We buy equipment for the public universities and technical colleges of our region, which teach and research walking machines.
They need a full-size two-legged robot in human form, with arms and five-fingered hands, to program, demonstrate and take apart.

1. Supply of 100 robots a year, all to one build.
2. Height 1,700 mm; mass no more than 30 kg with its battery.
3. 30 driven axes, shared among legs, arms, fingers, waist and neck.
4. It walks on level indoor floors at up to 2 m/s, and climbs stairs with 150 mm risers, unladen.
5. Each hand holds 5 kg. Reach from shoulder to fingertip is at least 550 mm.
6. It runs at 48 V from its own battery, for six hours on one charge at a mean draw of 115 W. No circuit may pass 60 V, even when the limbs brake.
7. A stop button on the back lowers the robot under control, and then removes drive power within 2 s.
8. It hangs from the laboratories' existing gantries by two M8 eyebolts at the shoulders.
9. Use is indoors, at 10 to 35 °C, in workshop dust. No cables may hang outside the body, where students could catch them.
10. College technicians service it with hand tools from one central stock of spares, so we want few kinds of drive and as many parts as possible common to left and right.
11. We expect a maker with the usual machine shop and assembly hall of the robotics trade, and with suppliers for castings, forgings, sheet metal, welding, grinding, gears, plastics moulding, additive manufacture, rubber, circuit boards, wiring and surface treatment.

# The design

**What the legs must do**

Thirty axes sound like many, but ten go to the fingers and two to waist and neck. With four in each arm, five are left for each leg: three at the hip, one at the knee and one at the ankle. A sixth, to roll the foot sideways, would put more mass at the worst end of the leg. I leave it out, and accept that the sole tips when the leg leans sideways. The brief's level floors allow that. It could fall on someone, though, so sideways balance must first be proved on a gantry.

I make thigh and shin almost equal, 364 and 365 mm, with the ankle 83 mm above the floor. The stairs size the knee. With one foot on a 150 mm step and the other leg straight, the hip is 579 mm above the upper ankle, so the knee bends 75° and stands 221 mm out from the line of the load. For a robot of 34 kg, which is where my sum of the parts is heading, that is 34 × 9.81 × 0.221 = 74 N·m. The ankle leans 37° there, and I give it 40°.

Walking at 2 m/s, a leg 812 mm long from hip axis to floor swings back at 2 / 0.812 = 2.5 rad/s, or 141°/s, and must come forward much faster. Light lower legs matter more than strong ones.

**Knee and ankle driven from above**

The plain layout has a motor in each joint. The bought inside of a drive that can turn the knee weighs 0.79 kg, and that of an ankle drive 0.27 kg. At their joints they would add 0.79 × 0.364² + 0.27 × 0.729² = 0.25 kg·m² about the hip. So the knee's drive sits on the hip's pitch axis, where it adds almost nothing to the swing, and the ankle's sits 128 mm down the thigh.

Push rods could carry the work down. The knee travels 54° either way from its middle, though, and there a 34 mm crank has a lever of only 20 mm, so 90 N·m would need 4,500 N. A rope on a round pulley keeps its 34 mm throughout and needs 90 / 0.034 = 2,650 N. Steel wire rope of 4 mm wants pulleys near 80 mm, and the foot has room for a 45 mm pitch circle. I take pre-stretched polyethylene rope of 4 mm, two side by side each way at the knee.

The ankle's ropes must pass the knee. An idler on the knee axle takes two ropes from the thigh and hands the motion to a pair in the shin. The most heavily loaded single rope is there: 52 / 0.0225 = 2,310 N. I estimate that an eye holds about 9 kN, a factor of four, which pull tests must confirm. Turnbuckles set the tension. Knee and ankle have encoders of their own beyond the ropes, so the controller sees the stretch.

At the hip, two drums of 100 mm face each other across a 42 mm slot. The outer one swings the thigh; the inner one turns the knee's pulley in the slot. Two 7075 plates, 4 mm thick and 42 mm apart, form the thigh, and a 25 mm tube forms the shin.

**One drive in three sizes**

A simple planetary set with a 27-tooth sun and an 81-tooth ring gives 4:1, so the 3.8 N·m motor would deliver 14 N·m. Stepping the planets from 27 to 21 teeth, into a second ring of 75, gives 25:1 in nearly the same space: 3.8 × 25 × 0.9 = 85 N·m at the hip, and 90 at the knee through the pulleys. A strain-wave gear of 100:1 would make the foot feel the rotor's inertia 16 times as strongly at each landing.

Smaller sets of 50:1, at 70 and 42 N·m, serve the hips' other axes, the ankles, the waist and the arms. On one leg, the hip's roll drive carries the other leg, 8 kg at 230 mm, and the trunk, 18 kg at 115 mm: 38 N·m, against 33 rated and 70 peak. The peak covers a step; the heat of a long walk is still to be worked out from its load cycle. At waist, hip roll, hip yaw and arm twist a whole limb or the torso tilts on one drive, so these have wide crossed-roller bearings with both rings clamped. Nineteen drives thus come from three motors and five housings.

**Making a hundred a year**

Housings, pulleys and shafts are turned from 7075 bar, with all seats of a standard housing bored in one chucking; holes follow on the mill. Brackets are milled from block or plate. Flat frame pieces are laser-cut, and their fitted holes are finished afterwards. The axles and the lifting extensions are quenched and tempered steel.

Seven designs of large cover, for chest, back, belly front, thighs and shins, are moulded in ABS. They part at their widest line and carry 1.2° of draft. The hands, head and arm covers have undercuts and hidden bosses, so they are sintered in PA12. Motors, gear sets, bearings, encoders, ropes, finger actuators, cameras, computer and battery are bought.

**Cables past turning joints**

One cable for power and data runs from drive to drive along each limb, through hollow shafts with a 6.6 mm bore. The legs' trunk is 6 mm thick and would fill 83% of that bore at the waist, while twisting through 84°. It goes outside the waist drive instead, in one loose turn round the column under the torso, which winds and unwinds.

**Building and servicing**

Drives are built and run in first. The pelvis follows, then each leg, with the knee stacked on its axle before the inner plate closes it and the ropes are tensioned. Each leg gets its covers as it is finished. Next come waist and torso frame, the head, the torso's covers, the lifting extensions, and the arms with theirs; each cable is laid before a cover closes over it. Most drives come out whole with hex keys and spanners, but the drums at the hip come out with their side plates, and the ankle's pulley lies behind the thigh's outer plate, so the knee must be opened to change that drive. A rope takes longer, because its pin is pressed in.

**Against the list**

Height is met at 1,700 mm. Mass is missed: the parts add up to about 34 kg, 4 over. The bought insides of the drives alone weigh 9 kg and the battery 3.4. I keep the torque and report the excess. I see no cheap cure: will the buyer accept it, with what the changes below add?

The 30 axes are met. The processes are chosen for 100 robots a year; that rate is to be proved in production. For the stairs the knee has its 74 N·m, against 90 peak, but only 28 continuously, so it cannot rest in that crouch on one leg. Its drive pushes against the hip and not the thigh, so the hip's pitch drive must hold the thigh with 74 × 64 / 68 = 70 N·m, of 85 peak. The climb is to be tested, since on a real tread the rear heel must also lift to keep the upper ankle within its 40°. So is 2 m/s; the hip's 600°/s leaves room for it.

Reach is met: 255 + 232 + 86 + 40 + 48 = 661 mm. With 5 kg and a level forearm the elbow needs 16 N·m of its rated 18. With the arm stretched level the shoulder needs about 34, against 33 rated and 70 peak, so that is for short spells only. Four fingers hooked under the load need 12.3 N × 0.04 m = 0.49 N·m each, of 0.5 rated, which leaves nothing if one finger takes more than its share. On paper the drives therefore hold 5 kg, the shoulder's only briefly, and the grip is to be tested. The shoulder's slim bearings, which take the tilt of the loaded arm, and the nylon fingers are to be tested. Lest a load drop, the finger actuators must be stronger; the grip test must show how much.

The battery's 700 Wh gives 6.1 hours at 115 W. The sum is met only with a new pack that is drained fully; the real draw is to be tested. So the pack needs four cells in parallel, not three: 700 × 4 / 3 = 933 Wh, for about 1 kg more and a larger bay. A chopper cuts in at 58 V, and its 4.7 ohm resistor takes 58² / 4.7 = 716 W for up to 1.4 s, its 1 kJ limit, so the 60 V limit is to be tested under braking: both knees at full effort could return more than that for a moment, and the battery must take the rest. A full or disconnected battery cannot, and then the limit is missed: chopper and resistor must take the whole peak, yet to be worked out.

The stop button makes the controller crouch, and the power board cuts the drives after 1.5 s: met in layout, to be tested. There are no brakes, so the robot slumps from its crouch, and should be hung or seated before a planned shutdown. An emergency allows neither, and the hips and thighs have no room for brakes, so each driver board shorts its motor's windings when the power goes, and a charge stored on it keeps them shorted while the robot sinks; how much this slows the slump is to be tested on a gantry. The robot can still topple, so everyone must stand back while it crouches.

Two posts bring M8 threads up under holes in the shoulders. The holes are 17 mm wide and a standard eyebolt's collar is 20, so the posts alone would take only long-shanked eyebolts. Steel extensions, screwed into the posts through the holes, lift the threads 30 mm, above the covers, and standard collars seat on their 22 mm hexagons. Each bears 34 × 9.81 / 2 = 167 N, against about 1,370 N for a standard M8 eyebolt pulled in line, so the target is met for hanging. The jerk when the slings catch a fall must be worked out before the gantry tests. A spanner takes them out before the back cover comes off. The round posts could turn with them and come loose unseen, so strong thread locker holds the posts' own screws, and medium the extensions. The posts lie 70 mm behind the body's centre, and the robot hangs leaning a little forward. Bearings are sealed and two fans cool the torso; 35 °C, and the dust that they draw in, are to be tested. The rule on cables is missed in two places: a short run lies bare behind the pelvis, and another behind each shoulder. Both need a guard, whose shape must clear the turning hips and arms and is yet to be worked out.

For spares, three motors and five drive types cover 19 axes, one servo the neck and one type of actuator the fingers, and both legs share their pulleys. Drive and rope changes with hand tools are to be tried with technicians, and since no spring takes up slack, checking rope tension becomes a regular job.

**Open points**

None of these changes is in the model below yet.

- Release waits for the changed chopper and resistor, finger actuators, cable guards and proof of balance and of a slower slump.
- Pack, mass and leg torques: to be settled before the series.

design.py (build123d, millimetres) builds the pieces and their assembly, and ends with product, the parts list, where each made piece names the folder of its shop programs. Part 1 of 5:

FILE: design.py
"""A full-size biped humanoid with 30 driven axes and tendon-driven knees and ankles."""
import math
from bisect import bisect
from collections import defaultdict, namedtuple
from dataclasses import dataclass, field, replace
from functools import cache
from itertools import accumulate

from build123d import *


# ---------------------------------------------------------------- sizes

# Skeleton, for the left side; the right is its mirror image.
HIP_X, HIP_Y = 115, 30                     # where the yaw and roll axes cross
PITCH_Y, PITCH_Z = -35, -108               # the pitch axis, from there
THIGH_LENGTH, SHIN_LENGTH, ANKLE_HEIGHT = 364, 365, 83
WAIST_Y, WAIST_Z = -10, 1036               # front face of the waist drive
SHOULDER_AT, SHOULDER_TILT = (184, 12, 1363), 9
UPPER_ARM_LENGTH, FOREARM_LENGTH = 255, 232
NECK_Y = 12

YAW_RANGE, KNEE_RANGE, ANKLE_RANGE, ARM_ROLL_RANGE = (-19, 19), (-5, 103), (-40, 40), (-10, 120)
HIP_PITCH_RANGE = (-40, 87)
HIP_ROLL_RANGE = (-20, 36)                 # further inward, the inner drum meets the waist column
TOE_OUT, HIP_BACK, KNEE_BENT = 4, 2, -1
ARM_BACK, ARM_TWISTED, ELBOW_BENT, FINGER_BENT = 13, 10, 32, 8
HIP_Z = (ANKLE_HEIGHT + SHIN_LENGTH * math.cos(math.radians(HIP_BACK + KNEE_BENT))
         + THIGH_LENGTH * math.cos(math.radians(HIP_BACK)) - PITCH_Z)

# Screws and fits.
PITCH = {2: 0.4, 2.5: 0.45, 3: 0.5, 4: 0.7, 5: 0.8, 6: 1, 8: 1.25}
CLEAR = {2: 2.2, 2.5: 2.9, 3: 3.4, 4: 4.5, 5: 5.5, 6: 6.6, 8: 9}
SINK = 2.24                                # ISO 10642 head over thread diameter
PRESS, SLIP, BOND = 0.04, 0.04, 0.06       # on the diameter
RING_PRESS, JOURNAL = 0.02, 0.01           # a ball bearing or dowel in its seat; a shaft in its bearing, and thin roller rings
SHRINK = 0.08                              # ring gears and end shields, in a warmed housing
LEAD_IN = 0.3
WALL = 2.2                                 # covers
DRAFT, RIB_DRAFT, MOULD_DEPTH = 1.2, 0.6, 140      # the large covers are moulded
RIB, STUD = 1.6, 5.8                       # tips of their ribs and screw bosses
BOSS, BOSS_SEAT, BOSS_WELL, PILOT, SHANK = 9, 3.5, 6.4, 2.3, 3.2    # for 2.9 mm thread-forming screws

# Drives. Each has its front face at z = 0 and its output toward +z
SEAT, OUTPUT, SPIGOT, LIP = 5, 6, 1.5, 1.5     # mounting ring, output face, pilot, wall before the bearing
NOSE, PROUD, SLEEVE_PLAY = 10, 3, 0.1      # a wide bearing lies in a nose this long, and stands out of it as the pilot
GEAR_ROW, GEAR_GAP, PLANETS, END_WINDING = 5, 0.3, 4, 2
OUTPUT_PILOT, ROTOR_BORE, CABLE_BORE = 12, 8, 6.6
SHIELD_DEPTH, SHIELD_FLANGE, SHIELD_HUB, LEAD_HOLE = 8.5, 3, 1, 4
BOARD, BOARD_THICK, BOARD_CIRCLE, BOARD_PAD, PHASE_CIRCLE = 46, 1.6, 40.5, 2.2, 39
ENCODER, ENCODER_SPLIT, READER_THICK, DISC_FACE = 22, 14.7, 1.2, 1.6      # its two discs lie one inside the other, this far from the board
GAP_PAD, TERMINAL_X, TERMINAL_HIGH = (24, 35.5), 9.2, 5.5      # the supply terminals, with two ring lugs and a screw on each
LAMP_PLUG = (8.4, 7.4)
LID_PITCH, LID_THREAD, LID_RELIEF, LID_THICK, LID_HOLE = 0.75, 3.5, 2, 2, 28
LID_SPANNER, DRUM_SPIGOT, DRUM_SCREW, DRUM_SCREW_Z, DRUM_PORT = 38, 6.2, (3, 4), 3.6, 7
SNAP_RING, SNAP_GROOVE = (2.3, 1.5), 0.5   # width and thickness; depth of its groove in the output hub
Bolts = namedtuple("Bolts", "size count circle start")
BEARING_6700, BEARING_6800, BEARING_6804 = (10, 15, 4), (10, 19, 5), (20, 32, 7)
BEARING_6001, BEARING_6002, BEARING_6902 = (12, 28, 8), (15, 32, 9), (15, 28, 7)
BEARING_7001, BEARING_7002, BEARING_7202 = (12, 28, 8), (15, 32, 9), (15, 35, 11)     # angular contact, fitted in pairs back to back


@dataclass(frozen=True)
class Gears:
    """A Wolfrom set: the sun drives stepped planets that roll in a fixed ring, and their smaller step drives the output ring."""
    module: float
    sun: int
    planet: int
    step: int
    rim: float          # outside of the output ring
    outside: float      # and of the fixed ring

    ring = property(lambda g: g.sun + 2 * g.planet)
    output = property(lambda g: g.sun + g.planet + g.step)
    ratio = property(lambda g: round((1 + g.ring / g.sun) / (1 - g.ring * g.step / (g.output * g.planet)), 3))


@dataclass(frozen=True)
class Drive:
    name: str
    size: str           # drives of one size share motor, rotor shaft, sun, planets, end shield and lid
    diameter: float
    bearing: tuple      # crossed rollers: bore, outside, width
    spigot: float       # bore of the ring before the drive
    gears: Gears
    z_teeth: float      # front of the planets
    stator: float
    stack: float
    rotor: float
    mount: Bolts
    output: Bolts
    dowels: Bolts
    skirt: float        # wall of the lid's thread
    rated: float        # N m of the motor
    peak: float
    limit: float        # N m that the gear set bears; the driver limits the current to it
    leads: float = PHASE_CIRCLE     # circle of the phase leads' holes
    headroom: float = 4.5           # from the board's seat to the lid
    nose: float = 0                 # diameter round a wide bearing

    hub = property(lambda d: d.rotor - 8)
    shield = property(lambda d: d.stator + 2)
    thread = property(lambda d: max(d.stator + 4, BOARD + 5))
    tail = property(lambda d: min(d.diameter, d.thread + 5))
    tapped = property(lambda d: min(10, OUTPUT - d.z_teeth - 2.5))
    z_bearing = property(lambda d: (PROUD if d.nose else -LIP) - d.bearing[2])
    z_ring = property(lambda d: d.z_teeth - GEAR_ROW - GEAR_GAP)
    z_stack = property(lambda d: d.z_teeth - 2 * GEAR_ROW - END_WINDING - 1)
    z_shield = property(lambda d: d.z_stack - d.stack - END_WINDING - 0.5)
    z_board = property(lambda d: d.z_shield - SHIELD_DEPTH)
    z_end = property(lambda d: d.z_board - d.headroom)


LARGE = Drive("Large", "Large", 100, (60, 76, 8), 70, Gears(0.7, 27, 27, 21, 60, 77), -6, 85, 10, 56,
              Bolts(4, 8, 85, 22.5), Bolts(5, 6, 40, 0), Bolts(3, 2, 40, 90), 3.7, 1.2, 3.8, 85, leads=60, headroom=10)
MEDIUM = Drive("Medium", "Medium", 66, (40, 51, 5), 47, Gears(0.55, 26, 26, 23, 48, 52), -8.5, 58, 13, 36,
               Bolts(3, 6, 58, 0), Bolts(4, 6, 30, 0), Bolts(5, 2, 24, 90), 2.6, 0.75, 2.2, 70)
SMALL = Drive("Small", "Small", 55, (30, 41, 5), 37, Gears(0.45, 26, 26, 23, 38.5, 42), -8.5, 46, 10, 28,
              Bolts(3, 6, 47, 0), Bolts(3, 4, 22, 45), Bolts(3, 2, 22, 90), 2.2, 0.4, 1.3, 42)
# Where the torso or a whole limb tilts on one drive, it has a wide bearing with both rings clamped: 200 N m static in waist and hip roll,
# 170 N m in hip yaw and arm twist. The latter drive slides into a sleeve, and is screwed to it through its bearing's cap.
HEAVY = replace(MEDIUM, name="Heavy", bearing=(50, 66, 8), spigot=60, nose=78, z_teeth=-4.5,
                mount=Bolts(3, 8, 72, 22.5), output=Bolts(5, 6, 30, 0), dowels=Bolts(5, 2, 34, 90))
PIVOT = replace(SMALL, name="Pivot", bearing=(30, 55, 10), spigot=47, nose=68, z_teeth=-9, mount=Bolts(3, 6, 61, 0), output=Bolts(4, 6, 22, 0))
EAR_BOLTS = [Bolts(5, 2, MEDIUM.dowels.circle, start) for start in (-30, 30)]     # the medium output's second pattern
GEAR_EFFICIENCY = 0.9

# Pelvis; heights from the roll axes.
COLUMN_NECK, COLUMN_FLANGE, COLUMN_SPINDLE, COLUMN_BORE, COLUMN_TOP = 54, 76, 46, 40, 6
FLANGE_Z, KNUCKLE_Z, BRIDGE_Z = (37, 62), (-17, 26), (-27, 37)
COLUMN_BOLTS, COLUMN_BOLT_SEAT = Bolts(4, 4, 62, 45), 52
COLUMN_DOWELS, COLUMN_DOWEL_Z, KNUCKLE_PLAY = Bolts(5, 2, 60, 90), (15, 45), 0.4     # they clock both bridge halves and the column
BRIDGE_REACH = math.hypot(HIP_X, HIP_Y - WAIST_Y)
BRIDGE_SWEEP = math.degrees(math.atan2(HIP_Y - WAIST_Y, HIP_X))
BRIDGE_ROOT, BRIDGE_RIB, BRIDGE_ARM_Z = 56, 3, -21      # each half is thicker and deeper at its root
BRIDGE_WEB, YAW_FACE, YAW_SLEEVE_TOP = 22, -17.5, 18
TRUNK_EXIT_Z, TRUNK_EXIT = 4, 14           # cable hole in the back of the column

# Hip; from the crossing of yaw and roll.
SLOT = 21                                  # half the gap between the drums, and between the thigh plates
ROLL_FACE, HIP_BACK_THICK = 51, 12
HIP_BACK_Y = ROLL_FACE - SEAT + HIP_BACK_THICK
YAW_FLOOR, YAW_UPRIGHT = (44, 12), (58, 10)            # width and thickness of the yaw bracket's legs
CHEEK_BOLTS = [(HIP_BACK_Y - HIP_BACK_THICK / 2, z) for z in (-71, -85, -99)]
CHEEK_DOWELS, CHEEK_DOWEL = [(HIP_BACK_Y - HIP_BACK_THICK / 2, z) for z in (-60, -110)], (5, 12)
CHEEK_PAD, CHEEK_PAD_EDGE = 5, 31          # a cheek is thicker toward the slot, where the thigh's head does not swing
CHEEK_PAD_END, CHEEK_WELL = ROLL_FACE - SEAT - PITCH_Y - 0.5, 10.5     # the pad ends before the yoke; the drum's screws lie in wells
HIP_TIE, HIP_COVER_SCREWS = (-14, -54), [(0, -56), (0, -104)]
HIP_TIE_SIZE, HIP_TIE_THREAD = (2 * (SLOT - CHEEK_PAD), 16), (8, 12)     # length and diameter; size and depth
HIP_HAUNCH = (33, -39, -47)                # the yoke's stem spreads to this half width, between these heights
HIP_FRONT, HIP_SPLIT = -44, -32
HIP_LUG, HIP_CABLE_Z, HIP_CABLE_HOLE = (44, -26, -53), -78, 16
LIGHT, LAMP_DISC, LAMP_LEAD, LIGHT_CAP = 66, 1, 24, 1.6

# Leg
Rope = namedtuple("Rope", "d groove guard pin off eye")     # guard: flanges over pitch circle; off: the pin's distance from that circle
ANKLE_ROPE = Rope(4, 4.2, 8, 6, 5.9, 13.6)
KNEE_ROPE = ANKLE_ROPE._replace(guard=21)  # the same rope; two side by side share the pull each way, and the flanges carry their pins
KNEE_PIN, KNEE_PIN_PROUD = 16, 0.5         # the pin's chamfers lie outside the flanges
KNEE_STAGGER = (20, -20)                   # the tensioners of neighbouring ropes lie one above the other
EYE_POCKET = 50                            # the arc of an eye's pocket
LAST_WRAP = 50                             # degrees of rope left on a pulley at the end of its travel
KNEE_DRIVE_PITCH, KNEE_PITCH, ANKLE_DRIVE_PITCH, IDLER_PITCH, ANKLE_PITCH = 64, 68, 54, 68, 45
KNEE_ROPES, THIGH_ROPES, SHIN_ROPE = (-9.5, -2), (11.3, 16.7), 5.9      # their x
PULLEY_X, KNEE_HUB, KNEE_BOLTS = (-13, 1.5), 40, Bolts(4, 6, 51, 0)
SHIM, IDLER_X, PULLEY_WEB = 1, (2.5, 20), 5
KNEE_BEARINGS, IDLER_BEARINGS = (BEARING_7002, BEARING_7202), (BEARING_6002, BEARING_6902)      # the inner and the outer one
KNEE_SLEEVE, IDLER_SLEEVE, ANKLE_SLEEVE, SLEEVE_FLOAT = 20, 17.8, 17, 0.5      # between two bearings; the bore round each keeps it in line for the axle
ANKLE_DRIVE_Z, ANKLE_DRIVE_X = -128, 2
STUB, STUB_END, STUB_BOLTS, STUB_FLANGE = (12, 18), 30, Bolts(3, 6, 65, 0), 4      # the ankle drive pulley's outer journal and its cap
KNEE_RING, SCALE, SCALE_GAP, READ_HEAD = 63, (6, 0.5), 0.5, (16, 7.5, 2.5)      # joint encoders: width and thickness of the tape; the head
KNEE_SCALE_X, ANKLE_SCALE_X = -19.5, -8.5
THIGH_PLATE, HEAD_HUB, HEAD_RECESS = 4, 12, (25, 4)      # the cable bends in the recess
THIGH_BOLTS = [(y, z) for y in (-14, 14) for z in (-70, -90)]
THIGH_TIES, THIGH_TABS = (-185, -295), (-170, -280)
THIGH_SPLIT, THIGH_BOSSES, BOSSES_MEET = 5, [(45, -76), (37, -255)], -20
TAB_X, TAB_WIDTH, TAB_TIP = (25.4, 27.7), 10, -5
TUBE, TUBE_WALL, SOCKET, TUBE_Z = 25, 1.5, 32, (-333, -53)
FITTING_HALF, CROSS_PIN = 17, (4, 30)
LUG, FORK, KNEE_CAP, KNEE_CAP_X = 13, (14, 20), 86, (34, 43)
SHIN_BOSSES, SHIN_RIBS, SHIN_STUD = [(24, -112), (18.5, -270)], (-128, -286), 12
SOLE, FOOT_PLATE, WELT = 4, 8, (1.2, 7)     # the welt's thickness and height, along the shoe's lower edge
FOOT_BOLTS = [(x, y) for x in (-6.5, 6.5) for y in (-20, 20)]
SHOE_SCREWS = [(x, y) for x in (-20, 20) for y in (-110, 58)]

# Torso
BASE_TOP, DECK_Z, DECK = WAIST_Z, 1297, 5
POST, FRONT_POST, REAR_POST = 12, (65, -46), (78, 50)
BELLY_SCREWS = {FRONT_POST: (1076, 1140), REAR_POST: (1076, 1094)}
VEST_SCREWS = {FRONT_POST: (1225, 1250), REAR_POST: (1150, 1250)}
LINER_SCREWS = {FRONT_POST: (1280,), REAR_POST: (1280,)}
BASE_SCREWS = [(x, y) for x in (-42, 42) for y in (-58, 60)]
STANDOFF, STANDOFF_LENGTH = 8, 70
TRAY_POSTS = [(x, y) for x in (-44, 44) for y in (-31, 45)]
TRAY, TRAY_RAIL, TRAY_WINDOW, STRAP, STRAP_Z = 2.5, 26, 60, (16, 4), 1175
BATTERY, BATTERY_Y, BATTERY_SOCKET, BATTERY_SCREWS = (112, 94, 152), 9, 100, 60
Unit = namedtuple("Unit", "x y z way length width high")     # way: it stands on (1) or hangs under (-1) its plate
COMPUTER, CONTROLLER = Unit(0, -68, DECK_Z + DECK, 1, 92, 58, 28), Unit(0, -58, DECK_Z, -1, 76, 48, 14)
CONTACTOR, CONVERTER = Unit(34, 62, DECK_Z, -1, 40, 32, 28), Unit(-36, 62, DECK_Z, -1, 46, 32, 13)
IMU, SPEAKER = Unit(0, 42, BASE_TOP, 1, 24, 20, 11), Unit(0, -75, BASE_TOP, 1, 40, 22, 16)
BRAKE_RESISTOR = Unit(84, -31, DECK_Z + DECK, 1, 30, 16, 14)
PLUG_LENGTH, SPLICE = 4, 8
# The trunk cable passes outside the waist drive. It leaves the column's neck inside the torso's base, lies loosely once round the neck,
# and rises through a grommet in the base plate; the loop winds and unwinds as the waist turns.
LOOP_Z, LOOP_HOLE, GROMMET_AT = 1013, 12, (-19, 60)
LOOP_OUTER, LOOP_INNER = [(46, 20, -90), (0, -38, 180)], [(-56, 22, 90), (-28, 52, 0)]     # x and y from the waist's axis, and heading
POWER_BOARD, POWER_Y, POWER_SPACER = (130, 52), 71, 6
POWER_SCREWS = [(x, y) for x in (-60, 60) for y in (-21, 21)]
LIFTING_POINT, LIFTING_POST, LIFTING_TOP = (92, 70), 16, 1416      # M8 sockets under holes in the back's straps
LIFTING_RISE, LIFTING_HEX, LIFTING_STUD = 30, (22, 6), (2, 14)     # extensions for the gantry's eyebolts: hexagon's width and height; stud's undercut and length
POWER_SOCKETS = {"converter": (-40, 15), "stop": (0, 12), "coil": (42, 15), "brake": (56, 11), "right fan": (-58, 0), "waist": (-46, -1),
                 "legs": (-19.5, -6), "battery": (22, -4), "left fan": (58, 0), "right arm": (-49, -18), "controller": (-14.5, -19),
                 "computer": (1, -19), "neck": (14, -19), "left arm": (49, -18)}
NECK_POSTS = [(x, NECK_Y + y) for x in (-25, 25) for y in (-26, 26)]
NECK_DECK_Z, NECK_DECK, NECK_TOP, NECK_PIN_DOWN = DECK_Z + DECK + STANDOFF_LENGTH, 4, 1456, 12
NECK_BOLTS, NECK_HOUSING, NECK_FLANGE = Bolts(3, 4, 48, 0), 44, 4.5
SERVO_SCREWS, HORN_BOLTS = [(x, y) for x in (-11, 11) for y in (-22, -32)], Bolts(2.5, 4, 9, 45)
MOUNT_X, MOUNT_DISC, MOUNT_DEPTH = -53, 82, 21     # the pitch drive's face from the roll axis; its cup
MOUNT_SCREWS = [(124, SHOULDER_AT[1] + y) for y in (-21, 0, 21)]
VEST_OUT, VEST_IN, RELIEF = 4.8, 1.8, 1.2
TORSO_SPLIT = 12                           # the covers part through the middle of the grilles
GRILLE_Y, GRILLE_Z = (-20, 42), (1124, 1243)
FAN_X, FAN_Z, FAN_HOLES, FAN_THICK = 106, 1196, 32, 10
STOP_Y, STOP_Z, STOP_PAD, STOP_THREAD = 118, 1350, 3.5, 16
PORT_X, PORT_Y, PORT_Z, PORT_DEPTH = {"Power button": 20, "Charge socket": 48}, 101, 1083, 18

# Arm; from the shoulder's roll axis and the elbow.
ROLL_Y, EAR, EAR_THICK, YOKE_BASE = -23.5, 36, 9, 9
TWIST_FACE, ELBOW_FACE, ELBOW_PAD, ELBOW_DISC, ELBOW_HALF = -102, 22, 9, 38, 12
ROLL_BARREL, ARM_CUP_Z, ARM_SPINE_Y, ARM_SLEEVE = 72, -31, (-32, -14), 16      # the arm bracket's cup
ARM_SCREWS, ARM_SPLIT, ARM_BOSSES = [(8, -47), (8, -88)], -22, [(16, -42)]
LOWER_SPLIT, LOWER_SCREW, LOWER_BOSSES, SIDE_SCREW_Z = 6, (21, -140), [(-22, -146)], -196
CHEEK, CHEEK_THICK, CROSSBAR, CROSSBAR_HALF, YOKE_END = 52, 5, (-29, -34), 12, -20
CAP_X, CAP_SCREWS = -34, [(-6, -45), (6, -45)]
ARM_TUBE, ARM_TUBE_Z, ARM_SOCKET, ARM_PIN = 16, (-228, -36), 20, (3, 20)
WRIST_BOLTS, WRIST_FLANGE, WRIST_WIRE, WRIST_HOLE = Bolts(3, 4, 30, 45), 4, 14.3, 7
FOREARM_BOSSES = [(14, -90), (14, -175)]

# Cables: their diameters, and their bending radius in diameters
TRUNK_CABLE, BATTERY_CORE, LEG_CABLE, ARM_CABLE, LEAD, SENSOR_LEAD, THIN_LEAD, PHASE_LEAD, FLEX = 6, 5, 4.6, 3, 2.4, 1.6, 1, 1.6, 0.4
BEND = 3.15

# Hand: x across it, the thumb toward -x, the palm toward +y.
KNUCKLE, FINGER_PITCH, FINGER_WIDTH = (-6, -86), 19, 17
FINGER_X = [-11 + FINGER_PITCH * (k - 1.5) for k in range(4)]
PHALANX, LONG_TIP, SHORT_TIP, TONGUE, SLIT, PIN = 40, 48, 36, 8, 3, 2
PIN_RUNS, SHORT_PIN, LONG_PIN = 2.2, (PIN, 8), (PIN, 16)     # solid pins, pressed into the nylon; the metal eyes run on them
PIN_SEAT, PIN_REAMED = 1.96, 1.98          # their seats are printed small, and reamed
LINK_ROOT, LINK_END, LINK_THICK, FINGER_LEVER = (-4.4, -4), (4.4, -4), 2.5, (5.2, -4.7)
ACTUATOR_PIVOT, THUMB_RAKE, THUMB_SHIFT = (6, 54), 25, 6.5     # the thumb's actuator slides this far under its lug
THUMB_AT, THUMB_TILT, THUMB_OPEN = (-41, 18, -42), 12, 40
HAND_SPLIT, HAND_SCREWS = 5.6, [(-30, -62), (8, -62)]

# Head.
EAR_AT, EAR_BEZEL, EAR_X = (15, 1587), 76, (62, 73)
EAR_SCREWS, EAR_PILOT, EAR_SHANK = Bolts(2.2, 6, 50, 0), 1.75, 2.5
HEAD_SPLIT, CHEEK_SCREW, CHEEK_SEAT = 6, (-55, 1534), 42
HELMET_SCREWS, THROAT_BOSSES, MAST_BACK = [(0, 1540), (0, 1630)], [(41, 1494)], 22
MAST_TOP, CAMERA_HIGH, SHELF = 1660, 18, 4
CAMERA_SCREWS = [(-12, -12), (12, -12)]    # from the middle of the glass
SLOT_Z, SLOT_SIZE, SLOT_Y, WINDOW = 1663, (80, 18), -73, 2
VISOR_Z, VISOR_TOP, CAMERA_Y = 1575, 1606, -76


# Skins. A row: height, half width, front, back, place of the widest line, half width and crown of the front facet,
# fullness in front and behind (0.55 is an ellipse), and the sideways shift if there is one. Moulded covers part at the widest line.
Form = namedtuple("Form", "rows creases kink bevel step draft", defaults=((), 0, 0, 22, 0))
HEAD = Form(((1408, 39, -27, 51, 12, 12, 1.8, .46, .55), (1471, 41, -31, 56, 12, 12, 2, .44, .57), (1478, 43, -83, 59, 12, 16, 3, .3, .59),
             (1500, 50, -92, 68, 13, 18, 5, .36, .6), (1527, 60, -99, 82, 14, 24, 8, .42, .63), (1554, 68, -100, 97, 15, 36, 13, .45, .66),
             (1590, 72, -101, 114, 15, 42, 15, .48, .7), (1620, 71, -96, 116, 15, 42, 12, .48, .7), (1647, 67, -89, 106, 15, 42, 7, .48, .66),
             (1668, 60, -83, 87, 12, 41, 5, .48, .63), (1684, 46, -66, 64, 8, 29, 6, .48, .6), (1695, 27, -31, 41, 8, 14, 5, .48, .57),
             (1700, 8, -3, 19, 8, 4, 1, .48, .55)), creases=(1471, 1478), kink=0.25, step=16)
TRUNK = Form(((1005, 66, -72, 72, 12, 30, 2, .68, .64), (1030, 99, -106, 100, 12, 42, 3, .64, .75), (1062, 109, -111, 105, 12, 46, 4, .6, .8),
              (1110, 111, -113, 106, 12, 48, 5, .57, .8), (1170, 115, -114, 108, 12, 48, 5, .54, .81), (1228, 120, -115, 112, 12, 50, 5, .53, .84),
              (1265, 133, -119, 113, 12, 60, 6, .51, .82), (1295, 137, -123, 113, 12, 70, 7, .51, .82), (1340, 133, -108, 112, 12, 64, 6, .55, .82),
              (1385, 127, -87, 106, 12, 58, 4, .64, .82), (1412, 122, -62, 98, 12, 56, 3, .7, .84), (1426, 113, -40, 84, 12, 50, 2, .67, .83),
              (1434, 88, -12, 58, 12, 36, 1, .62, .81)), creases=(1030, 1295), kink=0.15, step=20, draft=DRAFT)
COLLAR = Form(((1388, 70, -78, 88, 14, 26, 3, .5, .58), (1404, 76, -80, 90, 14, 28, 4, .5, .58), (1432, 68, -52, 78, 13, 20, 3, .47, .56),
               (1466, 46, -35, 59, 12, 13, 2, .46, .55)), creases=(1404,))
THIGH = Form(((-372, 36, -57, 40, 5, 20, 2, .57, .58), (-332, 41, -63, 42, 5, 21, 2, .57, .58), (-290, 45, -68, 47, 5, 23, 2, .56, .57),
              (-233, 50, -73, 62, 5, 25, 2, .54, .58), (-176, 52, -75, 73, 5, 28, 3, .52, .6), (-120, 52, -74, 77, 5, 31, 3, .52, .6),
              (-78, 52, -71, 76, 5, 33, 3, .52, .6), (-50, 52, -63, 70, 5, 27, 5, .57, .6), (-24, 50, -52, 58, 5, 22, 5, .6, .59)),
             creases=(-78,), kink=1.2, bevel=5, step=30, draft=DRAFT)
SHIN = Form(((-398, 26.5, -27, 30, 0, 15, 2, .54, .8), (-353, 27, -30, 36, 0, 16, 2, .56, .78), (-310, 29, -33, 44, 0, 16, 2, .43, .72),
             (-267, 33, -38, 55, 0, 17, 2, .34, .69), (-225, 36, -44, 67, 0, 18, 2, .26, .69), (-182, 40, -49, 74, 0, 19, 2, .19, .69),
             (-139, 44, -53, 72, 0, 20, 2, .19, .69), (-96, 40, -56, 58, 0, 19, 2, .33, .66), (-54, 30, -56, 44, 0, 15, 2, .44, .69),
             (-28, 34, -56, 44, 0, 16, 2, .43, .77), (0, 38, -55, 45, 0, 18, 2, .46, .81), (48, 38, -52, 45, 0, 18, 2, .48, .81)), kink=1.2, bevel=4, draft=DRAFT)
# The shoe lies on its back: its rows run from toe to heel, and its front is the instep.
SHOE = Form(((-176, 23, -24, 30, -12, 17, 1.5, .6, .9), (-160, 35, -29, 30, -13, 19, 2, .56, .9), (-130, 45, -37, 30, -13, 19, 2, .52, .9),
             (-95, 48, -48, 30, -13, 18, 2, .48, .9), (-65, 44, -61, 30, -14, 16, 2, .44, .9), (-40, 36, -73, 30, -18, 14, 2, .48, .9),
             (0, 34, -82, 30, -22, 14, 2, .6, .9), (35, 37, -82, 30, -16, 14, 2, .54, .9), (58, 38, -74, 30, -12, 12, 2, .46, .9),
             (76, 34, -47, 30, -9, 10, 2, .44, .9), (88, 21, -16, 30, -6, 8, 1.5, .44, .9)), kink=0.6, step=16)
UPPER_ARM = Form(((-107, 37, -36, 40, 0, 19, 1, .6, .76), (-70, 37.5, -36, 39, 0, 19, 1, .6, .76), (-30, 37.5, -36, 36, 0, 19, 1, .6, .76),
                  (-18, 32, -33, 32, 0, 17, 1, .6, .72)), creases=(-30,), kink=0.3)
LOWER_ARM = Form(((-229, 33, -26, 31, 0, 24, 1, .6, .86), (-190, 36, -32, 39, 0, 24, 1, .55, .82), (-150, 37, -36, 41, 0, 22, 1.5, .55, .78),
                  (-110, 37, -36, 40, 0, 19, 1.5, .6, .76)), kink=0.4)
FOREARM = Form(((-231, 22, -22, 22, 2, 9, 1, .56, .62), (-190, 24, -26, 24, 2, 10, 1, .52, .62), (-140, 29, -33, 28, 2, 12, 1.5, .48, .62),
                (-85, 34, -38, 30, 2, 17, 2, .48, .66), (-55, 34, -35, 28, 2, 21, 2, .52, .74), (-29, 33, -27, 25, 3, 23, 2, .6, .84)), kink=0.4)
# The hip's rump lies on its back as the shoe does.
RUMP = Form(((8, 47, -45, 126, 10, 14, 2, .59, .9), (45, 49, -45, 126, 10, 14, 2, .55, .88), (75, 46, -43, 118, 8, 14, 2, .52, .84),
             (92, 42, -41, 96, 5, 13, 2, .5, .76), (102, 38, -38, 64, 2, 12, 2, .48, .64), (109, 25, -25, 34, 0, 8, 1.3, .46, .57)), step=14)
PALM = Form(((-76, 41, -16, 9, -2, 30, 1, .7, .9, -11), (-55, 41, -17, 8.5, -1, 27, 2, .64, .9, -11), (-30, 39.5, -16, 9.5, 0, 22, 2, .62, .9, -10),
             (-16, 28, -16, 15, 0, 13, 2, .52, .68, -4), (0, 20, -19, 19, 0, 7, 1.2, .47, .56, 0)), step=12)


# ---------------------------------------------------------------- sketches and features

CUT, KEEP = Mode.SUBTRACT, Mode.INTERSECT
X, Y, Z = Vector(1, 0, 0), Vector(0, 1, 0), Vector(0, 0, 1)


def side_plane(x):
    """Sketch plane with (y, z) at this x; it extrudes toward +x."""
    return Plane.YZ.offset(x)


def front_plane(y):
    """Sketch plane with (x, z) at this y; it extrudes toward -y."""
    return Plane.XZ.offset(-y)


def level(z):
    return Plane.XY.offset(z)


def facing(point, way, across=None):
    """A place at the point whose z looks along way."""
    return Plane(point, x_dir=across, z_dir=way).location


def polar(radius, angle):
    return radius * math.cos(math.radians(angle)), radius * math.sin(math.radians(angle))


def rise(length, angle=DRAFT):
    return length * math.tan(math.radians(angle))


def circle_of(diameter, count, start=0):
    return [polar(diameter / 2, start + 360 * k / count) for k in range(count)]


def both_sides(half):
    """The corners of one half, followed by their mirror images."""
    return [*half, *((-p[0], *p[1:]) for p in reversed(half) if p[0])]


def outline(corners):
    """A polygon sketch; a corner (u, v, r) is rounded by r."""
    if sum(a[0] * b[1] - b[0] * a[1] for a, b in zip(corners, [*corners[1:], corners[0]])) < 0:
        corners = corners[::-1]
    with BuildSketch(mode=Mode.PRIVATE) as sketch:
        Polygon(*(c[:2] for c in corners), align=None)
        for u, v, radius in (c for c in corners if len(c) > 2):
            fillet(sketch.vertices().sort_by_distance((u, v, 0))[0], radius)
    return sketch.sketch


def half_section(corners):
    """The sketch of a turned piece from (diameter, z); a corner (d, z, c) is chamfered by c."""
    points, plain = [], [Vector(c[0] / 2, c[1]) for c in corners]
    for k, corner in enumerate(corners):
        near = (plain[k - 1], plain[(k + 1) % len(plain)])
        points += [plain[k] + (n - plain[k]).normalized() * corner[2] for n in near] if len(corner) > 2 else [plain[k]]
    return Plane.XZ * outline([(p.X, p.Y) for p in points])


def rod(place, diameter, depth, above=0):
    """A cylinder that runs from a place down its z."""
    return Solid.make_cylinder(diameter / 2, depth + above, Plane(place * Pos(0, 0, -depth)))


def block(x0, x1, y0, y1, z0, z1):
    return Solid.make_box(x1 - x0, y1 - y0, z1 - z0, Plane((x0, y0, z0)))


def prism(plane, corners, depth):
    return Solid.extrude((plane * outline(corners)).faces()[0], plane.z_dir * depth)


def bore(places, diameter, depth, above=0):
    """Flat-bottomed holes in the piece that is being built."""
    add([rod(p, diameter, depth, above) for p in places], mode=CUT)


def tap(places, size, depth):
    """Blind tapped holes; the tap drill runs on past the thread."""
    bore(places, size - PITCH[size], depth + 2 * PITCH[size])
    bore(places, size, depth)


def sink(places, size, depth):
    """Clearance holes, countersunk for ISO 10642 heads."""
    top, low = SINK * size / 2, CLEAR[size] / 2
    bore(places, CLEAR[size], depth)
    add([Solid.make_cone(low, top, top - low, Plane(p * Pos(0, 0, low - top))) for p in places], mode=CUT)


def spots(place, points, z=0):
    return [place * Pos(u, v, z) for u, v in points]


def flipped(places, depth=0):
    """The same holes, seen from the far side of a wall of this depth."""
    return [p * Pos(0, 0, -depth) * Rot(180, 0, 0) for p in places]


# ---------------------------------------------------------------- sculpted skins

def row_at(rows, z):
    """The sizes at height z, on curves that pass through the rows and never overshoot them."""
    z = min(max(z, rows[0][0]), rows[-1][0])
    k = min(bisect([r[0] for r in rows], z), len(rows) - 1) - 1

    def rate(i):
        i = min(max(i, 0), len(rows) - 2)
        return [(b - a) / (rows[i + 1][0] - rows[i][0]) for a, b in zip(rows[i], rows[i + 1])]

    start, end = ([2 * p * q / (p + q) if p * q > 0 else 0 for p, q in zip(rate(i - 1), rate(i))] for i in (k, k + 1))
    h = rows[k + 1][0] - rows[k][0]
    t = (z - rows[k][0]) / h
    return [(1 + 2 * t) * (1 - t) ** 2 * a + t * (1 - t) ** 2 * h * p + t * t * (3 - 2 * t) * b + t * t * (t - 1) * h * q
            for a, b, p, q in zip(rows[k], rows[k + 1], start, end)]


def sizes_at(form, z, grow=0):
    """The row of a form at height z, grown or shrunk all round."""
    low = max([c for c in form.creases if c <= z], default=-math.inf)
    high = min([c for c in form.creases if c > z], default=math.inf)
    row = row_at([r for r in form.rows if low <= r[0] <= high], z)
    if grow:
        ball = [(sizes_at(form, z + dz), out) for out, dz in (polar(grow, a) for a in range(-80, 81, 10))]
        for i, way in ((1, 1), (2, -1), (3, 1)):
            wide, row[i] = row[i], way * (max if grow > 0 else min)(way * r[i] + out for r, out in ball)
            row[5] *= row[1] / wide if i == 1 else 1
    return [z, *row[1:]]


def section(form, z, half, front, back, widest, facet, crown, full_front, full_back, centre=0):
    """A crowned front facet, its bevels, two flanks and a round back."""
    x, y = facet + form.bevel, front + crown + form.bevel * 0.7
    reach = (half - x) * full_front
    lead = min(reach * (2 * crown / facet + form.kink), (widest - y) * 0.45)
    runs = [[(facet, front + crown), (x, y)]] if form.bevel else []
    fore, aft = (widest - y) * full_front, (back - widest) * full_back
    runs += [[(x, y), (x + reach, y + lead), (half - rise(fore, form.draft), widest - fore), (half, widest)],
             [(half, widest), (half - rise(aft, form.draft), widest + aft), (half * full_back, back), (0, back)]]
    runs = [[(-facet, front + crown), (0, front - crown), (facet, front + crown)], *runs, *([(-u, v) for u, v in run[::-1]] for run in runs[::-1])]
    return Wire([Edge.make_bezier(*((centre + u, v, z) for u, v in run)) for run in runs])


@cache
def skin(form, grow=0, low=None, high=None):
    """The solid of a form between two heights, lofted from crease to crease."""
    low, high = form.rows[0][0] if low is None else low, form.rows[-1][0] if high is None else high
    ends, faces = [low, *(c for c in form.creases if low < c < high), high], []
    for a, b in zip(ends, ends[1:]):
        fine = [sizes_at(form, a + (b - a) * k / 120, grow) for k in range(121)]
        run = [0, *accumulate(math.dist(p[:4], q[:4]) for p, q in zip(fine, fine[1:]))]
        count = max(round(run[-1] / form.step), 3)
        heights = [row_at([(s, r[0]) for s, r in zip(run, fine)], run[-1] * k / count)[1] for k in range(count + 1)]
        part = Solid.make_loft([section(form, *sizes_at(form, z, grow)) for z in heights])
        faces += [f for f in part.faces() if f.geom_type != GeomType.PLANE or all(abs(f.center().Z - c) > 0.01 for c in ends[1:-1])]
    return Solid(Shell(faces)).fix()


FAR = 2000


def mirrored(points):
    """These points of the left side and their twins on the right."""
    return [(s * x, z) for x, z in points for s in (1, -1)]


def across(corners, x0=-300, x1=300):
    """A side outline (y, z), run through from x0 to x1."""
    return prism(side_plane(x0), corners, x1 - x0)


def fore_aft(corners, y0=-300, y1=300):
    """A front outline (x, z), run through from y0 to y1."""
    return prism(front_plane(y1), corners, y1 - y0)


def roller(y, z, diameter, x0=-300, x1=300):
    return rod(facing((x1, y, z), X), diameter, x1 - x0)


def pillars(points, y0=-300, y1=300, diameter=BOSS):
    """Screw bosses that run from front to back at (x, z)."""
    return [rod(facing((x, y1, z), Y), diameter, y1 - y0) for x, z in points]


def half_space(y, way):
    return block(-FAR, FAR, *sorted((y, y + way * FAR)), -FAR, FAR)


def seats(points, y, way=1):
    """Where the heads bear of the screws that come from behind (1) or before (-1) and hold a cover to the plane y."""
    return [facing((x, y + way * BOSS_SEAT, z), way * Y) for x, z in points]


def screw_wells(places, shank=SHANK, reach=120):
    add([rod(p, BOSS_WELL, 0, reach).fuse(rod(p, shank, BOSS_SEAT + 0.3, 1)) for p in places], mode=CUT)


def drafted(corners, y, way, taper=DRAFT):
    """A front outline, run forward (-1) or back (1) from the parting plane y; it narrows on its way, or widens if the taper is negative."""
    face = (front_plane(y - way) * outline(corners)).faces()[0]
    return Solid.extrude_taper(face if way < 0 else -face, way * MOULD_DEPTH * Y, taper)


def cones(places, diameter, start=0):
    """Moulded bosses and wells, which widen from each place along its z."""
    return [Solid.make_cone(diameter / 2, diameter / 2 + rise(MOULD_DEPTH, RIB_DRAFT), MOULD_DEPTH, Plane(p * Pos(0, 0, start))) for p in places]


def blade(x0, x1, z0, z1, y, way):
    """A moulded rib, which thickens from its tip at y toward the wall."""
    return drafted([(x0, z0), (x1, z0), (x1, z1), (x0, z1)], y + way, way, -RIB_DRAFT)


def moulded_bosses(screws, way):
    """For screws that come from behind: the back cover's towers (1), or the front cover's studs (-1) that they meet."""
    return cones(screws, BOSS_WELL + 2 * RIB, -BOSS_SEAT) if way > 0 else cones(flipped(screws, BOSS_SEAT), STUD)


def boss_holes(screws, way, shank=SHANK):
    bore(screws, *((shank, BOSS_SEAT + 1) if way > 0 else (PILOT, BOSS_SEAT + 8)))


def pilot_holes(places):
    bore([p * Pos(0, 0, -BOSS_SEAT) for p in places], PILOT, 8)


# ---------------------------------------------------------------- standard parts

CAP_HEAD = {2: (3.8, 1.5), 2.5: (4.5, 2), 3: (5.5, 2.5), 4: (7, 3), 5: (8.5, 4), 8: (13, 6)}       # head, key
SUNK_KEY = {3: 2, 4: 2.5, 5: 3, 6: 4}


def make_cap_screw(size, length):
    """ISO 4762."""
    head, key = CAP_HEAD[size]
    with BuildPart() as screw:
        revolve(half_section([(0, size), (head, size), (head, 0), (size, 0), (size, -length), (0, -length)]), Axis.Z)
        with BuildSketch(level(size)):
            RegularPolygon(key / 2, 6, major_radius=False)
        extrude(amount=-0.55 * size, mode=CUT)
    return screw.part


def make_countersunk_screw(size, length):
    """ISO 10642."""
    with BuildPart() as screw:
        revolve(half_section([(0, 0), (SINK * size, 0), (size, (1 - SINK) * size / 2), (size, -length), (0, -length)]), Axis.Z)
        with BuildSketch():
            RegularPolygon(SUNK_KEY[size] / 2, 6, major_radius=False)
        extrude(amount=-0.44 * size, mode=CUT)
    return screw.part


def make_tapping_screw(size, length):
    """Pan head, thread-forming."""
    head, high = 1.9 * size, 0.83 * size
    with BuildPart() as screw:
        revolve(half_section([(0, high), (head, high, 0.3 * size), (head, 0), (size, 0), (size, 0.8 * size - length),
                              (0.2 * size, -length), (0, -length)]), Axis.Z)
        with BuildSketch(level(high)):
            RegularPolygon(0.35 * size, 6, major_radius=False)
        extrude(amount=-high / 2, mode=CUT)
    return screw.part


def make_spring_pin(size, length):
    """ISO 8750, as it sits in its hole."""
    with BuildPart() as pin:
        revolve(half_section([(0.6 * size, 0), (size, 0, size / 10), (size, length, size / 10), (0.6 * size, length)]), Axis.Z)
    return pin.part


def make_dowel(size, length):
    """ISO 8734 and ISO 2338."""
    with BuildPart() as pin:
        revolve(half_section([(0, 0), (size, 0, size / 10), (size, length, size / 10), (0, length)]), Axis.Z)
    return pin.part


def make_set_screw(size, length):
    """ISO 4026."""
    with BuildPart() as screw:
        revolve(half_section([(0, 0), (size, 0), (size, -length, size / 6), (0, -length)]), Axis.Z)
        with BuildSketch():
            RegularPolygon(size / 4, 6, major_radius=False)
        extrude(amount=-length / 2, mode=CUT)
    return screw.part


def make_lock_nut():
    """ISO 7040 M5."""
    with BuildPart() as nut:
        with BuildSketch():
            RegularPolygon(4, 6, major_radius=False)
        extrude(amount=4.7)
        add(rod(Pos(0, 0, 6.2), 7.5, 2))
        Hole(2.5)
    return nut.part


def make_ring(bore_d, outside, length, edge=LEAD_IN):
    """A spacer, shim or ring, standing on z = 0."""
    with BuildPart() as ring:
        with BuildSketch():
            Circle(outside / 2)
            Circle(bore_d / 2, mode=CUT)
        extrude(amount=length)
        if edge:
            chamfer(ring.edges().filter_by(GeomType.CIRCLE), edge)
    return ring.part


def make_cable_bush(hole, length):
    """A silicone sleeve that lines a hole."""
    return make_ring(hole - 1.8, hole - BOND, length, 0)


def make_bearing_ring(sizes, outer, race=0.32):
    """The inner ring of a sealed bearing, or its outer ring with rolling elements and seals."""
    bore_d, outside, width = sizes
    seat, between = outside if outer else bore_d, bore_d + race * (outside - bore_d) + (0.06 if outer else 0)
    with BuildPart() as ring:
        revolve(half_section([(between, 0), (seat, 0, LEAD_IN), (seat, width, LEAD_IN), (between, width)]), Axis.Z)
    return ring.part


# ---------------------------------------------------------------- drives

def bolt_places(place, bolts, z=0):
    return spots(place, circle_of(bolts.circle, bolts.count, bolts.start), z)


def drive_seat(place, drive):
    """Pilot bore and countersunk holes in the ring that a drive is screwed to; its lip clamps a wide bearing's outer ring."""
    bore(spots(place, [(0, 0)], SEAT), drive.spigot, SEAT)
    sink(bolt_places(place, drive.mount, SEAT), drive.mount.size, SEAT)
    if drive.nose:
        bore([place], drive.bearing[1], 0, PROUD)


def sleeve_seat(place, depth):
    """Bore and tapped holes of the sleeve that a pivot drive slides into."""
    bore(spots(place, [(0, 0)], -NOSE), PIVOT.diameter + SLEEVE_PLAY, depth)
    tap(bolt_places(place, PIVOT.mount, -NOSE), PIVOT.mount.size, 11)


def output_seat(place, drive, thick, patterns=None, blind=False, sunk=True):
    """Pilot bore, dowel holes and screw holes in what a drive's output carries."""
    bore(flipped(spots(place, [(0, 0)], OUTPUT)), OUTPUT_PILOT, 2.5 if blind else thick)
    bore(flipped(bolt_places(place, drive.dowels, OUTPUT)), drive.dowels.size, drive.dowels.size if blind else thick)
    for bolts in patterns or [drive.output]:
        if sunk:
            sink(bolt_places(place, bolts, OUTPUT + thick), bolts.size, thick)
        else:
            bore(bolt_places(place, bolts, OUTPUT + thick), CLEAR[bolts.size], thick)


def board_screws(z):
    return flipped(spots(Pos(), circle_of(BOARD_CIRCLE, 3, 90), z))


def side_ports():
    """Where the cables leave the back of a hip drum."""
    return [Rot(0, 0, a) * facing((0, LARGE.diameter / 2 - 2, LARGE.z_board + 0.5), Y) for a in (-7, 7)]


def drum_screws():
    """Two set screws that bear in the groove of a hip drum's lid."""
    return [Rot(0, 0, a) * facing((0, LARGE.thread / 2 - 1 + DRUM_SCREW[1], LARGE.z_end + DRUM_SCREW_Z), Y) for a in (-60, 60)]


def make_drive_housing(drive):
    d, (hub, outside, _), gear, relief = drive, drive.bearing, drive.gears.outside, drive.z_end + LID_THREAD
    seat, recess, lip = outside - JOURNAL, hub + 2 * SNAP_RING[0], d.gears.rim + 1
    if d.nose:
        front = [(gear, d.z_ring), (lip, d.z_ring), (lip, d.z_bearing - 2), (d.spigot, d.z_bearing - 2), (d.spigot, d.z_bearing), (seat, d.z_bearing),
                 (seat, 0, LEAD_IN), (d.nose, 0, LEAD_IN), (d.nose, -NOSE, LEAD_IN), (d.diameter, -NOSE)]
    else:
        front = [(gear, d.z_bearing + 0.2), (seat, d.z_bearing + 1), (seat, -LIP), (outside - 4, -LIP), (outside - 4, 0.4 - LIP), (recess, 0.4 - LIP),
                 (recess, 0.4), (hub + 2, 0.4), (hub + 2, SPIGOT), (d.spigot - SLIP, SPIGOT, LEAD_IN), (d.spigot - SLIP, 0), (d.diameter, 0, LEAD_IN)]
    if d is LARGE:
        rear = [(d.diameter, d.z_end + 16), (d.diameter - 1, d.z_end + 15.5), (d.tail, d.z_end), (d.thread, d.z_end, LEAD_IN),
                (d.thread, d.z_end + DRUM_SPIGOT + 0.3), (d.shield, d.z_end + DRUM_SPIGOT + 0.3, LEAD_IN)]
    else:
        rear = [(d.diameter, d.z_end, LEAD_IN), (d.thread, d.z_end), (d.thread, relief), (d.thread + 0.4, relief),
                (d.thread + 0.4, relief + LID_RELIEF), (d.shield, relief + LID_RELIEF, LEAD_IN)]
    with BuildPart() as housing:
        revolve(half_section([*front, *rear, (d.shield, d.z_shield), (d.stator, d.z_shield, LEAD_IN), (d.stator, d.z_stack), (gear, d.z_stack, 0.5)]), Axis.Z)
        if d is PIVOT:
            bore(bolt_places(Pos(), d.mount), CLEAR[d.mount.size], NOSE)
        else:
            tap(bolt_places(Pos(), d.mount), d.mount.size, 8)
        if d is LARGE:
            bore(side_ports(), DRUM_PORT, 8, 2)
            bore(drum_screws(), DRUM_SCREW[0], 6, 2)
    return housing.part


def make_bearing_cap():
    """Clamps the outer ring of a pivot drive's bearing."""
    with BuildPart() as cap:
        revolve(half_section([(PIVOT.bearing[1], 0, LEAD_IN), (PIVOT.nose, 0, LEAD_IN), (PIVOT.nose, SEAT), (PIVOT.spigot, SEAT, LEAD_IN),
                              (PIVOT.spigot, PROUD), (PIVOT.bearing[1], PROUD)]), Axis.Z)
        sink(bolt_places(Pos(), PIVOT.mount, SEAT), PIVOT.mount.size, SEAT)
    return cap.part


def make_clamp_ring(drive):
    """Ground to its gap; through it the link on the output clamps a wide bearing's inner ring."""
    return make_ring(drive.bearing[0] + 0.1, drive.bearing[0] + 6, OUTPUT - PROUD, 0)


def make_ring_gear(drive):
    """The fixed ring; a collar on it holds a slim bearing's outer ring against the housing's lip."""
    # Its rim has a straight knurl and goes in with retaining compound, so that it holds when hot; knurl and teeth are drawn smooth
    d, g, back = drive, drive.gears, drive.z_teeth - 2 * GEAR_ROW
    pitch, outside, collar = g.module * g.ring, g.outside + SHRINK, max(g.rim + 0.5, g.outside - 5)
    front = [(outside, d.z_ring, LEAD_IN)] if d.nose else [(collar, d.z_ring), (collar, d.z_bearing), (outside, d.z_bearing, LEAD_IN)]
    with BuildPart() as ring:
        revolve(half_section([(pitch, back), (pitch, d.z_ring), *front, (outside, back, LEAD_IN)]), Axis.Z)
    return ring.part


def make_snap_ring(drive):
    """Holds the output hub in its bearing against the robot's weight."""
    (width, thick), inside = SNAP_RING, drive.bearing[0] / 2 - SNAP_GROOVE
    with BuildPart() as ring:
        with BuildSketch():
            Circle(inside + width)
            Circle(inside, mode=CUT)
            with Locations((inside, 0)):
                Rectangle(4 * width, 3, mode=CUT)
        extrude(amount=thick)
    return ring.part

def make_output_gear(drive):
    """The gear set's output: flange with pilot and dowels, internal ring, the front rotor bearing's seat, and the liner that shields the cable."""
    d, g, hub, liner = drive, drive.gears, drive.bearing[0] + JOURNAL, ROTOR_BORE - 0.6
    floor, land, seat = d.bearing[0] - 2 * SNAP_GROOVE, SNAP_RING[1] - LIP, BEARING_6700[1] - JOURNAL
    pitch, shoulder, deep = g.module * g.output + 0.2, d.z_bearing - (0.4 if g.rim > hub + 4 else 1.2), d.z_teeth + BEARING_6700[2]
    snap_groove = [] if d.nose else [(hub, land), (floor, land), (floor, -LIP), (hub, -LIP)]
    with BuildPart() as gear:
        revolve(half_section([
            (CABLE_BORE, OUTPUT + 2), (OUTPUT_PILOT - SLIP, OUTPUT + 2, LEAD_IN), (OUTPUT_PILOT - SLIP, OUTPUT), (hub, OUTPUT, 0.5), *snap_groove,
            (hub, d.z_bearing), (hub + 4, d.z_bearing), (hub + 4, shoulder), (g.rim, shoulder), (g.rim, d.z_teeth - GEAR_ROW),
            (pitch, d.z_teeth - GEAR_ROW), (pitch, d.z_teeth), (seat, d.z_teeth, LEAD_IN), (seat, deep), (seat - 1.6, deep), (seat - 1.6, deep + 0.5),
            (liner, deep + 0.5), (liner, d.z_board + 0.5), (CABLE_BORE, d.z_board + 0.5)]), Axis.Z)
        add([rod(p, d.dowels.size - SLIP, 0, d.dowels.size - 1) for p in bolt_places(Pos(), d.dowels, OUTPUT)])
        for bolts in output_patterns(d):
            tap(bolt_places(Pos(), bolts, OUTPUT), bolts.size, d.tapped)
        if d is LARGE:
            add(make_ring(14, 30, OUTPUT, 0), mode=CUT)
            bore(spots(Pos(), [polar(21.5, a) for a in (30, 150, 210, 330)], OUTPUT), 11, d.tapped)
    return gear.part


def output_patterns(drive):
    return [drive.output, *EAR_BOLTS] if drive is MEDIUM else [drive.output]


def make_planet_carrier(gears):
    """The stepped planets on their floating carrier; z = 0 is the floor of the output gear."""
    g, back = gears, -2 * GEAR_ROW - GEAR_GAP
    circle, pin = g.module * (g.sun + g.planet), round(g.module * g.step / 3)
    with BuildPart() as carrier:
        with BuildSketch(level(back)):
            Circle((circle + pin) / 2 + 1)
            Circle((circle - pin) / 2 - 2, mode=CUT)
        extrude(amount=-1.8)
        for diameter, top, low in ((g.module * g.step, -GEAR_GAP, -2 * GEAR_ROW), (g.module * g.planet, -GEAR_ROW - GEAR_GAP, -2 * GEAR_ROW), (pin, -GEAR_ROW, back)):
            add([rod(p, diameter, top - low) for p in spots(Pos(), circle_of(circle, PLANETS), top)])
    return carrier.part


def make_sun_gear(drive):
    """Its shank is pressed into the rotor shaft, and its nose runs in the front bearing; z = 0 is the stack's front."""
    front, teeth, nose = drive.z_teeth - drive.z_stack, drive.gears.module * drive.gears.sun - 0.2, BEARING_6700[0] - 0.03
    with BuildPart() as sun:
        revolve(half_section([(ROTOR_BORE, front + BEARING_6700[2]), (nose, front + BEARING_6700[2], LEAD_IN), (nose, front), (11, front),
                              (11, front - GEAR_ROW), (teeth, front - GEAR_ROW), (teeth, 0.5), (10 + PRESS, 0.5),
                              (10 + PRESS, -7.5, LEAD_IN), (ROTOR_BORE, -7.5)]), Axis.Z)
    return sun.part


def make_stator(drive):
    """Lamination stack with twelve coils; z = 0 is the stack's front."""
    inside, outside = drive.rotor + 1, drive.gears.outside - 1
    with BuildPart() as stator:
        revolve(half_section([(inside, 0), (drive.stator - BOND, 0, 0.4), (drive.stator - BOND, -drive.stack), (inside, -drive.stack)]), Axis.Z)
        with BuildSketch(level(END_WINDING)):
            with PolarLocations((inside + outside) / 4, 12):
                Rectangle((outside - inside) / 2 - 1, inside * 0.22)
        extrude(amount=-drive.stack - 2 * END_WINDING)
    return stator.part


def make_rotor(drive):
    return make_ring(drive.hub, drive.rotor, drive.stack)


def make_rotor_shaft(drive):
    """z = 0 is the stack's front."""
    d, face, back, journal = drive, 0.5, -drive.stack, BEARING_6800[0] + JOURNAL
    shoulder, end = d.z_shield - d.z_stack + SHIELD_HUB, d.z_board - d.z_stack + DISC_FACE + 1.1
    with BuildPart() as shaft:
        revolve(half_section([
            (10, face, LEAD_IN), (d.hub - BOND, face, LEAD_IN), (d.hub - BOND, back), (d.hub + 3, back), (d.hub + 3, back - 1),
            (12, back - 1), (12, shoulder), (journal, shoulder), (journal, end, LEAD_IN),
            (ROTOR_BORE, end), (ROTOR_BORE, face - 8.5), (10, face - 8.5)]), Axis.Z)
        if d is LARGE:
            bore(spots(Pos(), circle_of(30, 6), face), 11, d.stack + 2)
    return shaft.part


def make_end_shield(drive):
    """Carries the rear rotor bearing and the driver board, and leads the board's heat to the housing; z = 0 is the front of its flange."""
    # The bearing slides into its seat with retaining compound, so that the rim's fit cannot close its play.
    seat, stop, land = BEARING_6800[1] + SLIP, SHIELD_HUB - BEARING_6800[2], BOARD_PAD - SHIELD_DEPTH
    hub, body, pads = ENCODER + 1, BOARD - 0.5, GAP_PAD[1] + 1
    with BuildPart() as shield:
        revolve(half_section([
            (seat, SHIELD_HUB, LEAD_IN), (hub, SHIELD_HUB), (hub, 0), (drive.shield + PRESS, 0, LEAD_IN), (drive.shield + PRESS, -SHIELD_FLANGE),
            (body, -SHIELD_FLANGE), (body, -SHIELD_DEPTH), (pads, -SHIELD_DEPTH), (pads, land), (hub, land), (hub, stop - 0.8),
            (seat - 2, stop - 0.8), (seat - 2, stop), (seat, stop)]), Axis.Z)
        with BuildSketch(level(-SHIELD_DEPTH)):
            Circle(BOARD / 2)
            with PolarLocations(BOARD_CIRCLE / 2, 3, 90):
                Rectangle(8, 4.6, mode=CUT)
        extrude(amount=BOARD_PAD, mode=CUT)
        bore(spots(Pos(), circle_of(drive.leads, 3, 30)), LEAD_HOLE, SHIELD_DEPTH)
        tap(board_screws(-SHIELD_DEPTH), 2, 4.5)
    return shield.part


def make_rotor_disc():
    """The encoder's outer disc, whose hub is bonded to the rotor shaft behind the bearing; z = 0 is the face that is read."""
    hub, inside, top = BEARING_6800[0] + BOND, ENCODER_SPLIT + 0.3, SHIELD_DEPTH + SHIELD_HUB - BEARING_6800[2] - DISC_FACE
    with BuildPart() as disc:
        revolve(half_section([(inside, 0), (ENCODER, 0), (ENCODER, 1.8), (12, 1.8), (12, top), (hub, top), (hub, 1.1), (inside, 1.1)]), Axis.Z)
    return disc.part


def make_output_disc():
    """The encoder's inner disc, bonded to the output gear's liner."""
    return make_ring(ROTOR_BORE - 0.6 + BOND, ENCODER_SPLIT - 0.3, 0.8, 0)


def make_driver_board():
    with BuildPart() as board:
        with BuildSketch():
            Circle(BOARD / 2)
            Circle(ROTOR_BORE / 2, mode=CUT)
            with Locations(circle_of(BOARD_CIRCLE, 3, -90)):
                Circle(CLEAR[2] / 2, mode=CUT)
            with Locations(circle_of(PHASE_CIRCLE, 3, 90)):
                Circle(PHASE_LEAD / 2, mode=CUT)
        extrude(amount=BOARD_THICK)
    return board.part


def make_drive_lid(drive):
    """Screws into the back of the housing, with z = 0 on its rim. The large one is the hip drum's closed cap, on a grooved spigot."""
    d, inside, spigot = drive, drive.thread - 2 * drive.skirt, drive.thread - SLIP
    if d is LARGE:
        high, low = DRUM_SCREW_Z + 1.6, DRUM_SCREW_Z - 1.6
        skirt = [(inside, DRUM_SPIGOT), (spigot, DRUM_SPIGOT, LEAD_IN), (spigot, high), (d.thread - 2, high), (d.thread - 2, low), (spigot, low), (spigot, 0)]
        face = [(d.tail, -0.5), (d.tail - 8, -LID_THICK - 1), (74, -LID_THICK - 1), (71, -4.5), (64, -4.5), (60, -LID_THICK), (0, -LID_THICK), (0, 0)]
    else:
        skirt = [(inside, LID_THREAD), (d.thread, LID_THREAD), (d.thread, 1.2), (d.thread - 1, 1.2), (d.thread - 1, 0)]
        face = [(d.tail, -LID_THICK, 0.5), (LID_HOLE, -LID_THICK, 0.5), (LID_HOLE, 0)]
    with BuildPart() as lid:
        revolve(half_section([(inside, 0), *skirt, (d.tail, 0), *face]), Axis.Z)
        if d is not LARGE:
            bore(spots(Pos(), circle_of(LID_SPANNER, 2)), 3, LID_THICK)
    return lid.part


# ---------------------------------------------------------------- pelvis

LOOP_EXIT = facing((0, COLUMN_NECK / 2, round(LOOP_Z - HIP_Z, 1)), Y)     # the trunk cable's hole in the neck


def make_waist_column():
    """Hangs on the waist drive's output; both bridge halves sit on its spindle. z = 0 is the height of the roll axes."""
    top, (low, high) = round(WAIST_Z - OUTPUT - HIP_Z, 1), FLANGE_Z
    with BuildPart() as column:
        revolve(half_section([
            (OUTPUT_PILOT, top, LEAD_IN), (COLUMN_NECK, top, 1), (COLUMN_NECK, high), (COLUMN_FLANGE, high, 6), (COLUMN_FLANGE, low, 1),
            (COLUMN_SPINDLE - SLIP, low), (COLUMN_SPINDLE - SLIP, BRIDGE_Z[0], 1), (COLUMN_BORE, BRIDGE_Z[0], 0.5),
            (COLUMN_BORE, top - COLUMN_TOP), (OUTPUT_PILOT, top - COLUMN_TOP)]), Axis.Z)
        output_seat(Pos(0, 0, top + OUTPUT) * Rot(180, 0, 0), HEAVY, COLUMN_TOP, sunk=False)
        bore(bolt_places(Pos(), COLUMN_DOWELS, low), COLUMN_DOWELS.size + SLIP, 0, COLUMN_DOWEL_Z[1] + 2 - low)
        screws = bolt_places(Pos(), COLUMN_BOLTS, COLUMN_BOLT_SEAT)
        bore(screws, CLEAR[COLUMN_BOLTS.size], COLUMN_BOLT_SEAT - low)
        bore(screws, 7.5, 0, high - COLUMN_BOLT_SEAT)
        bore([facing((0, COLUMN_SPINDLE / 2, TRUNK_EXIT_Z), Y)], TRUNK_EXIT, 10)
        bore([LOOP_EXIT], LOOP_HOLE, 10)
    return column.part


YAW_DRIVE = Pos(BRIDGE_REACH, 0, YAW_FACE) * Rot(180, 0, 0)
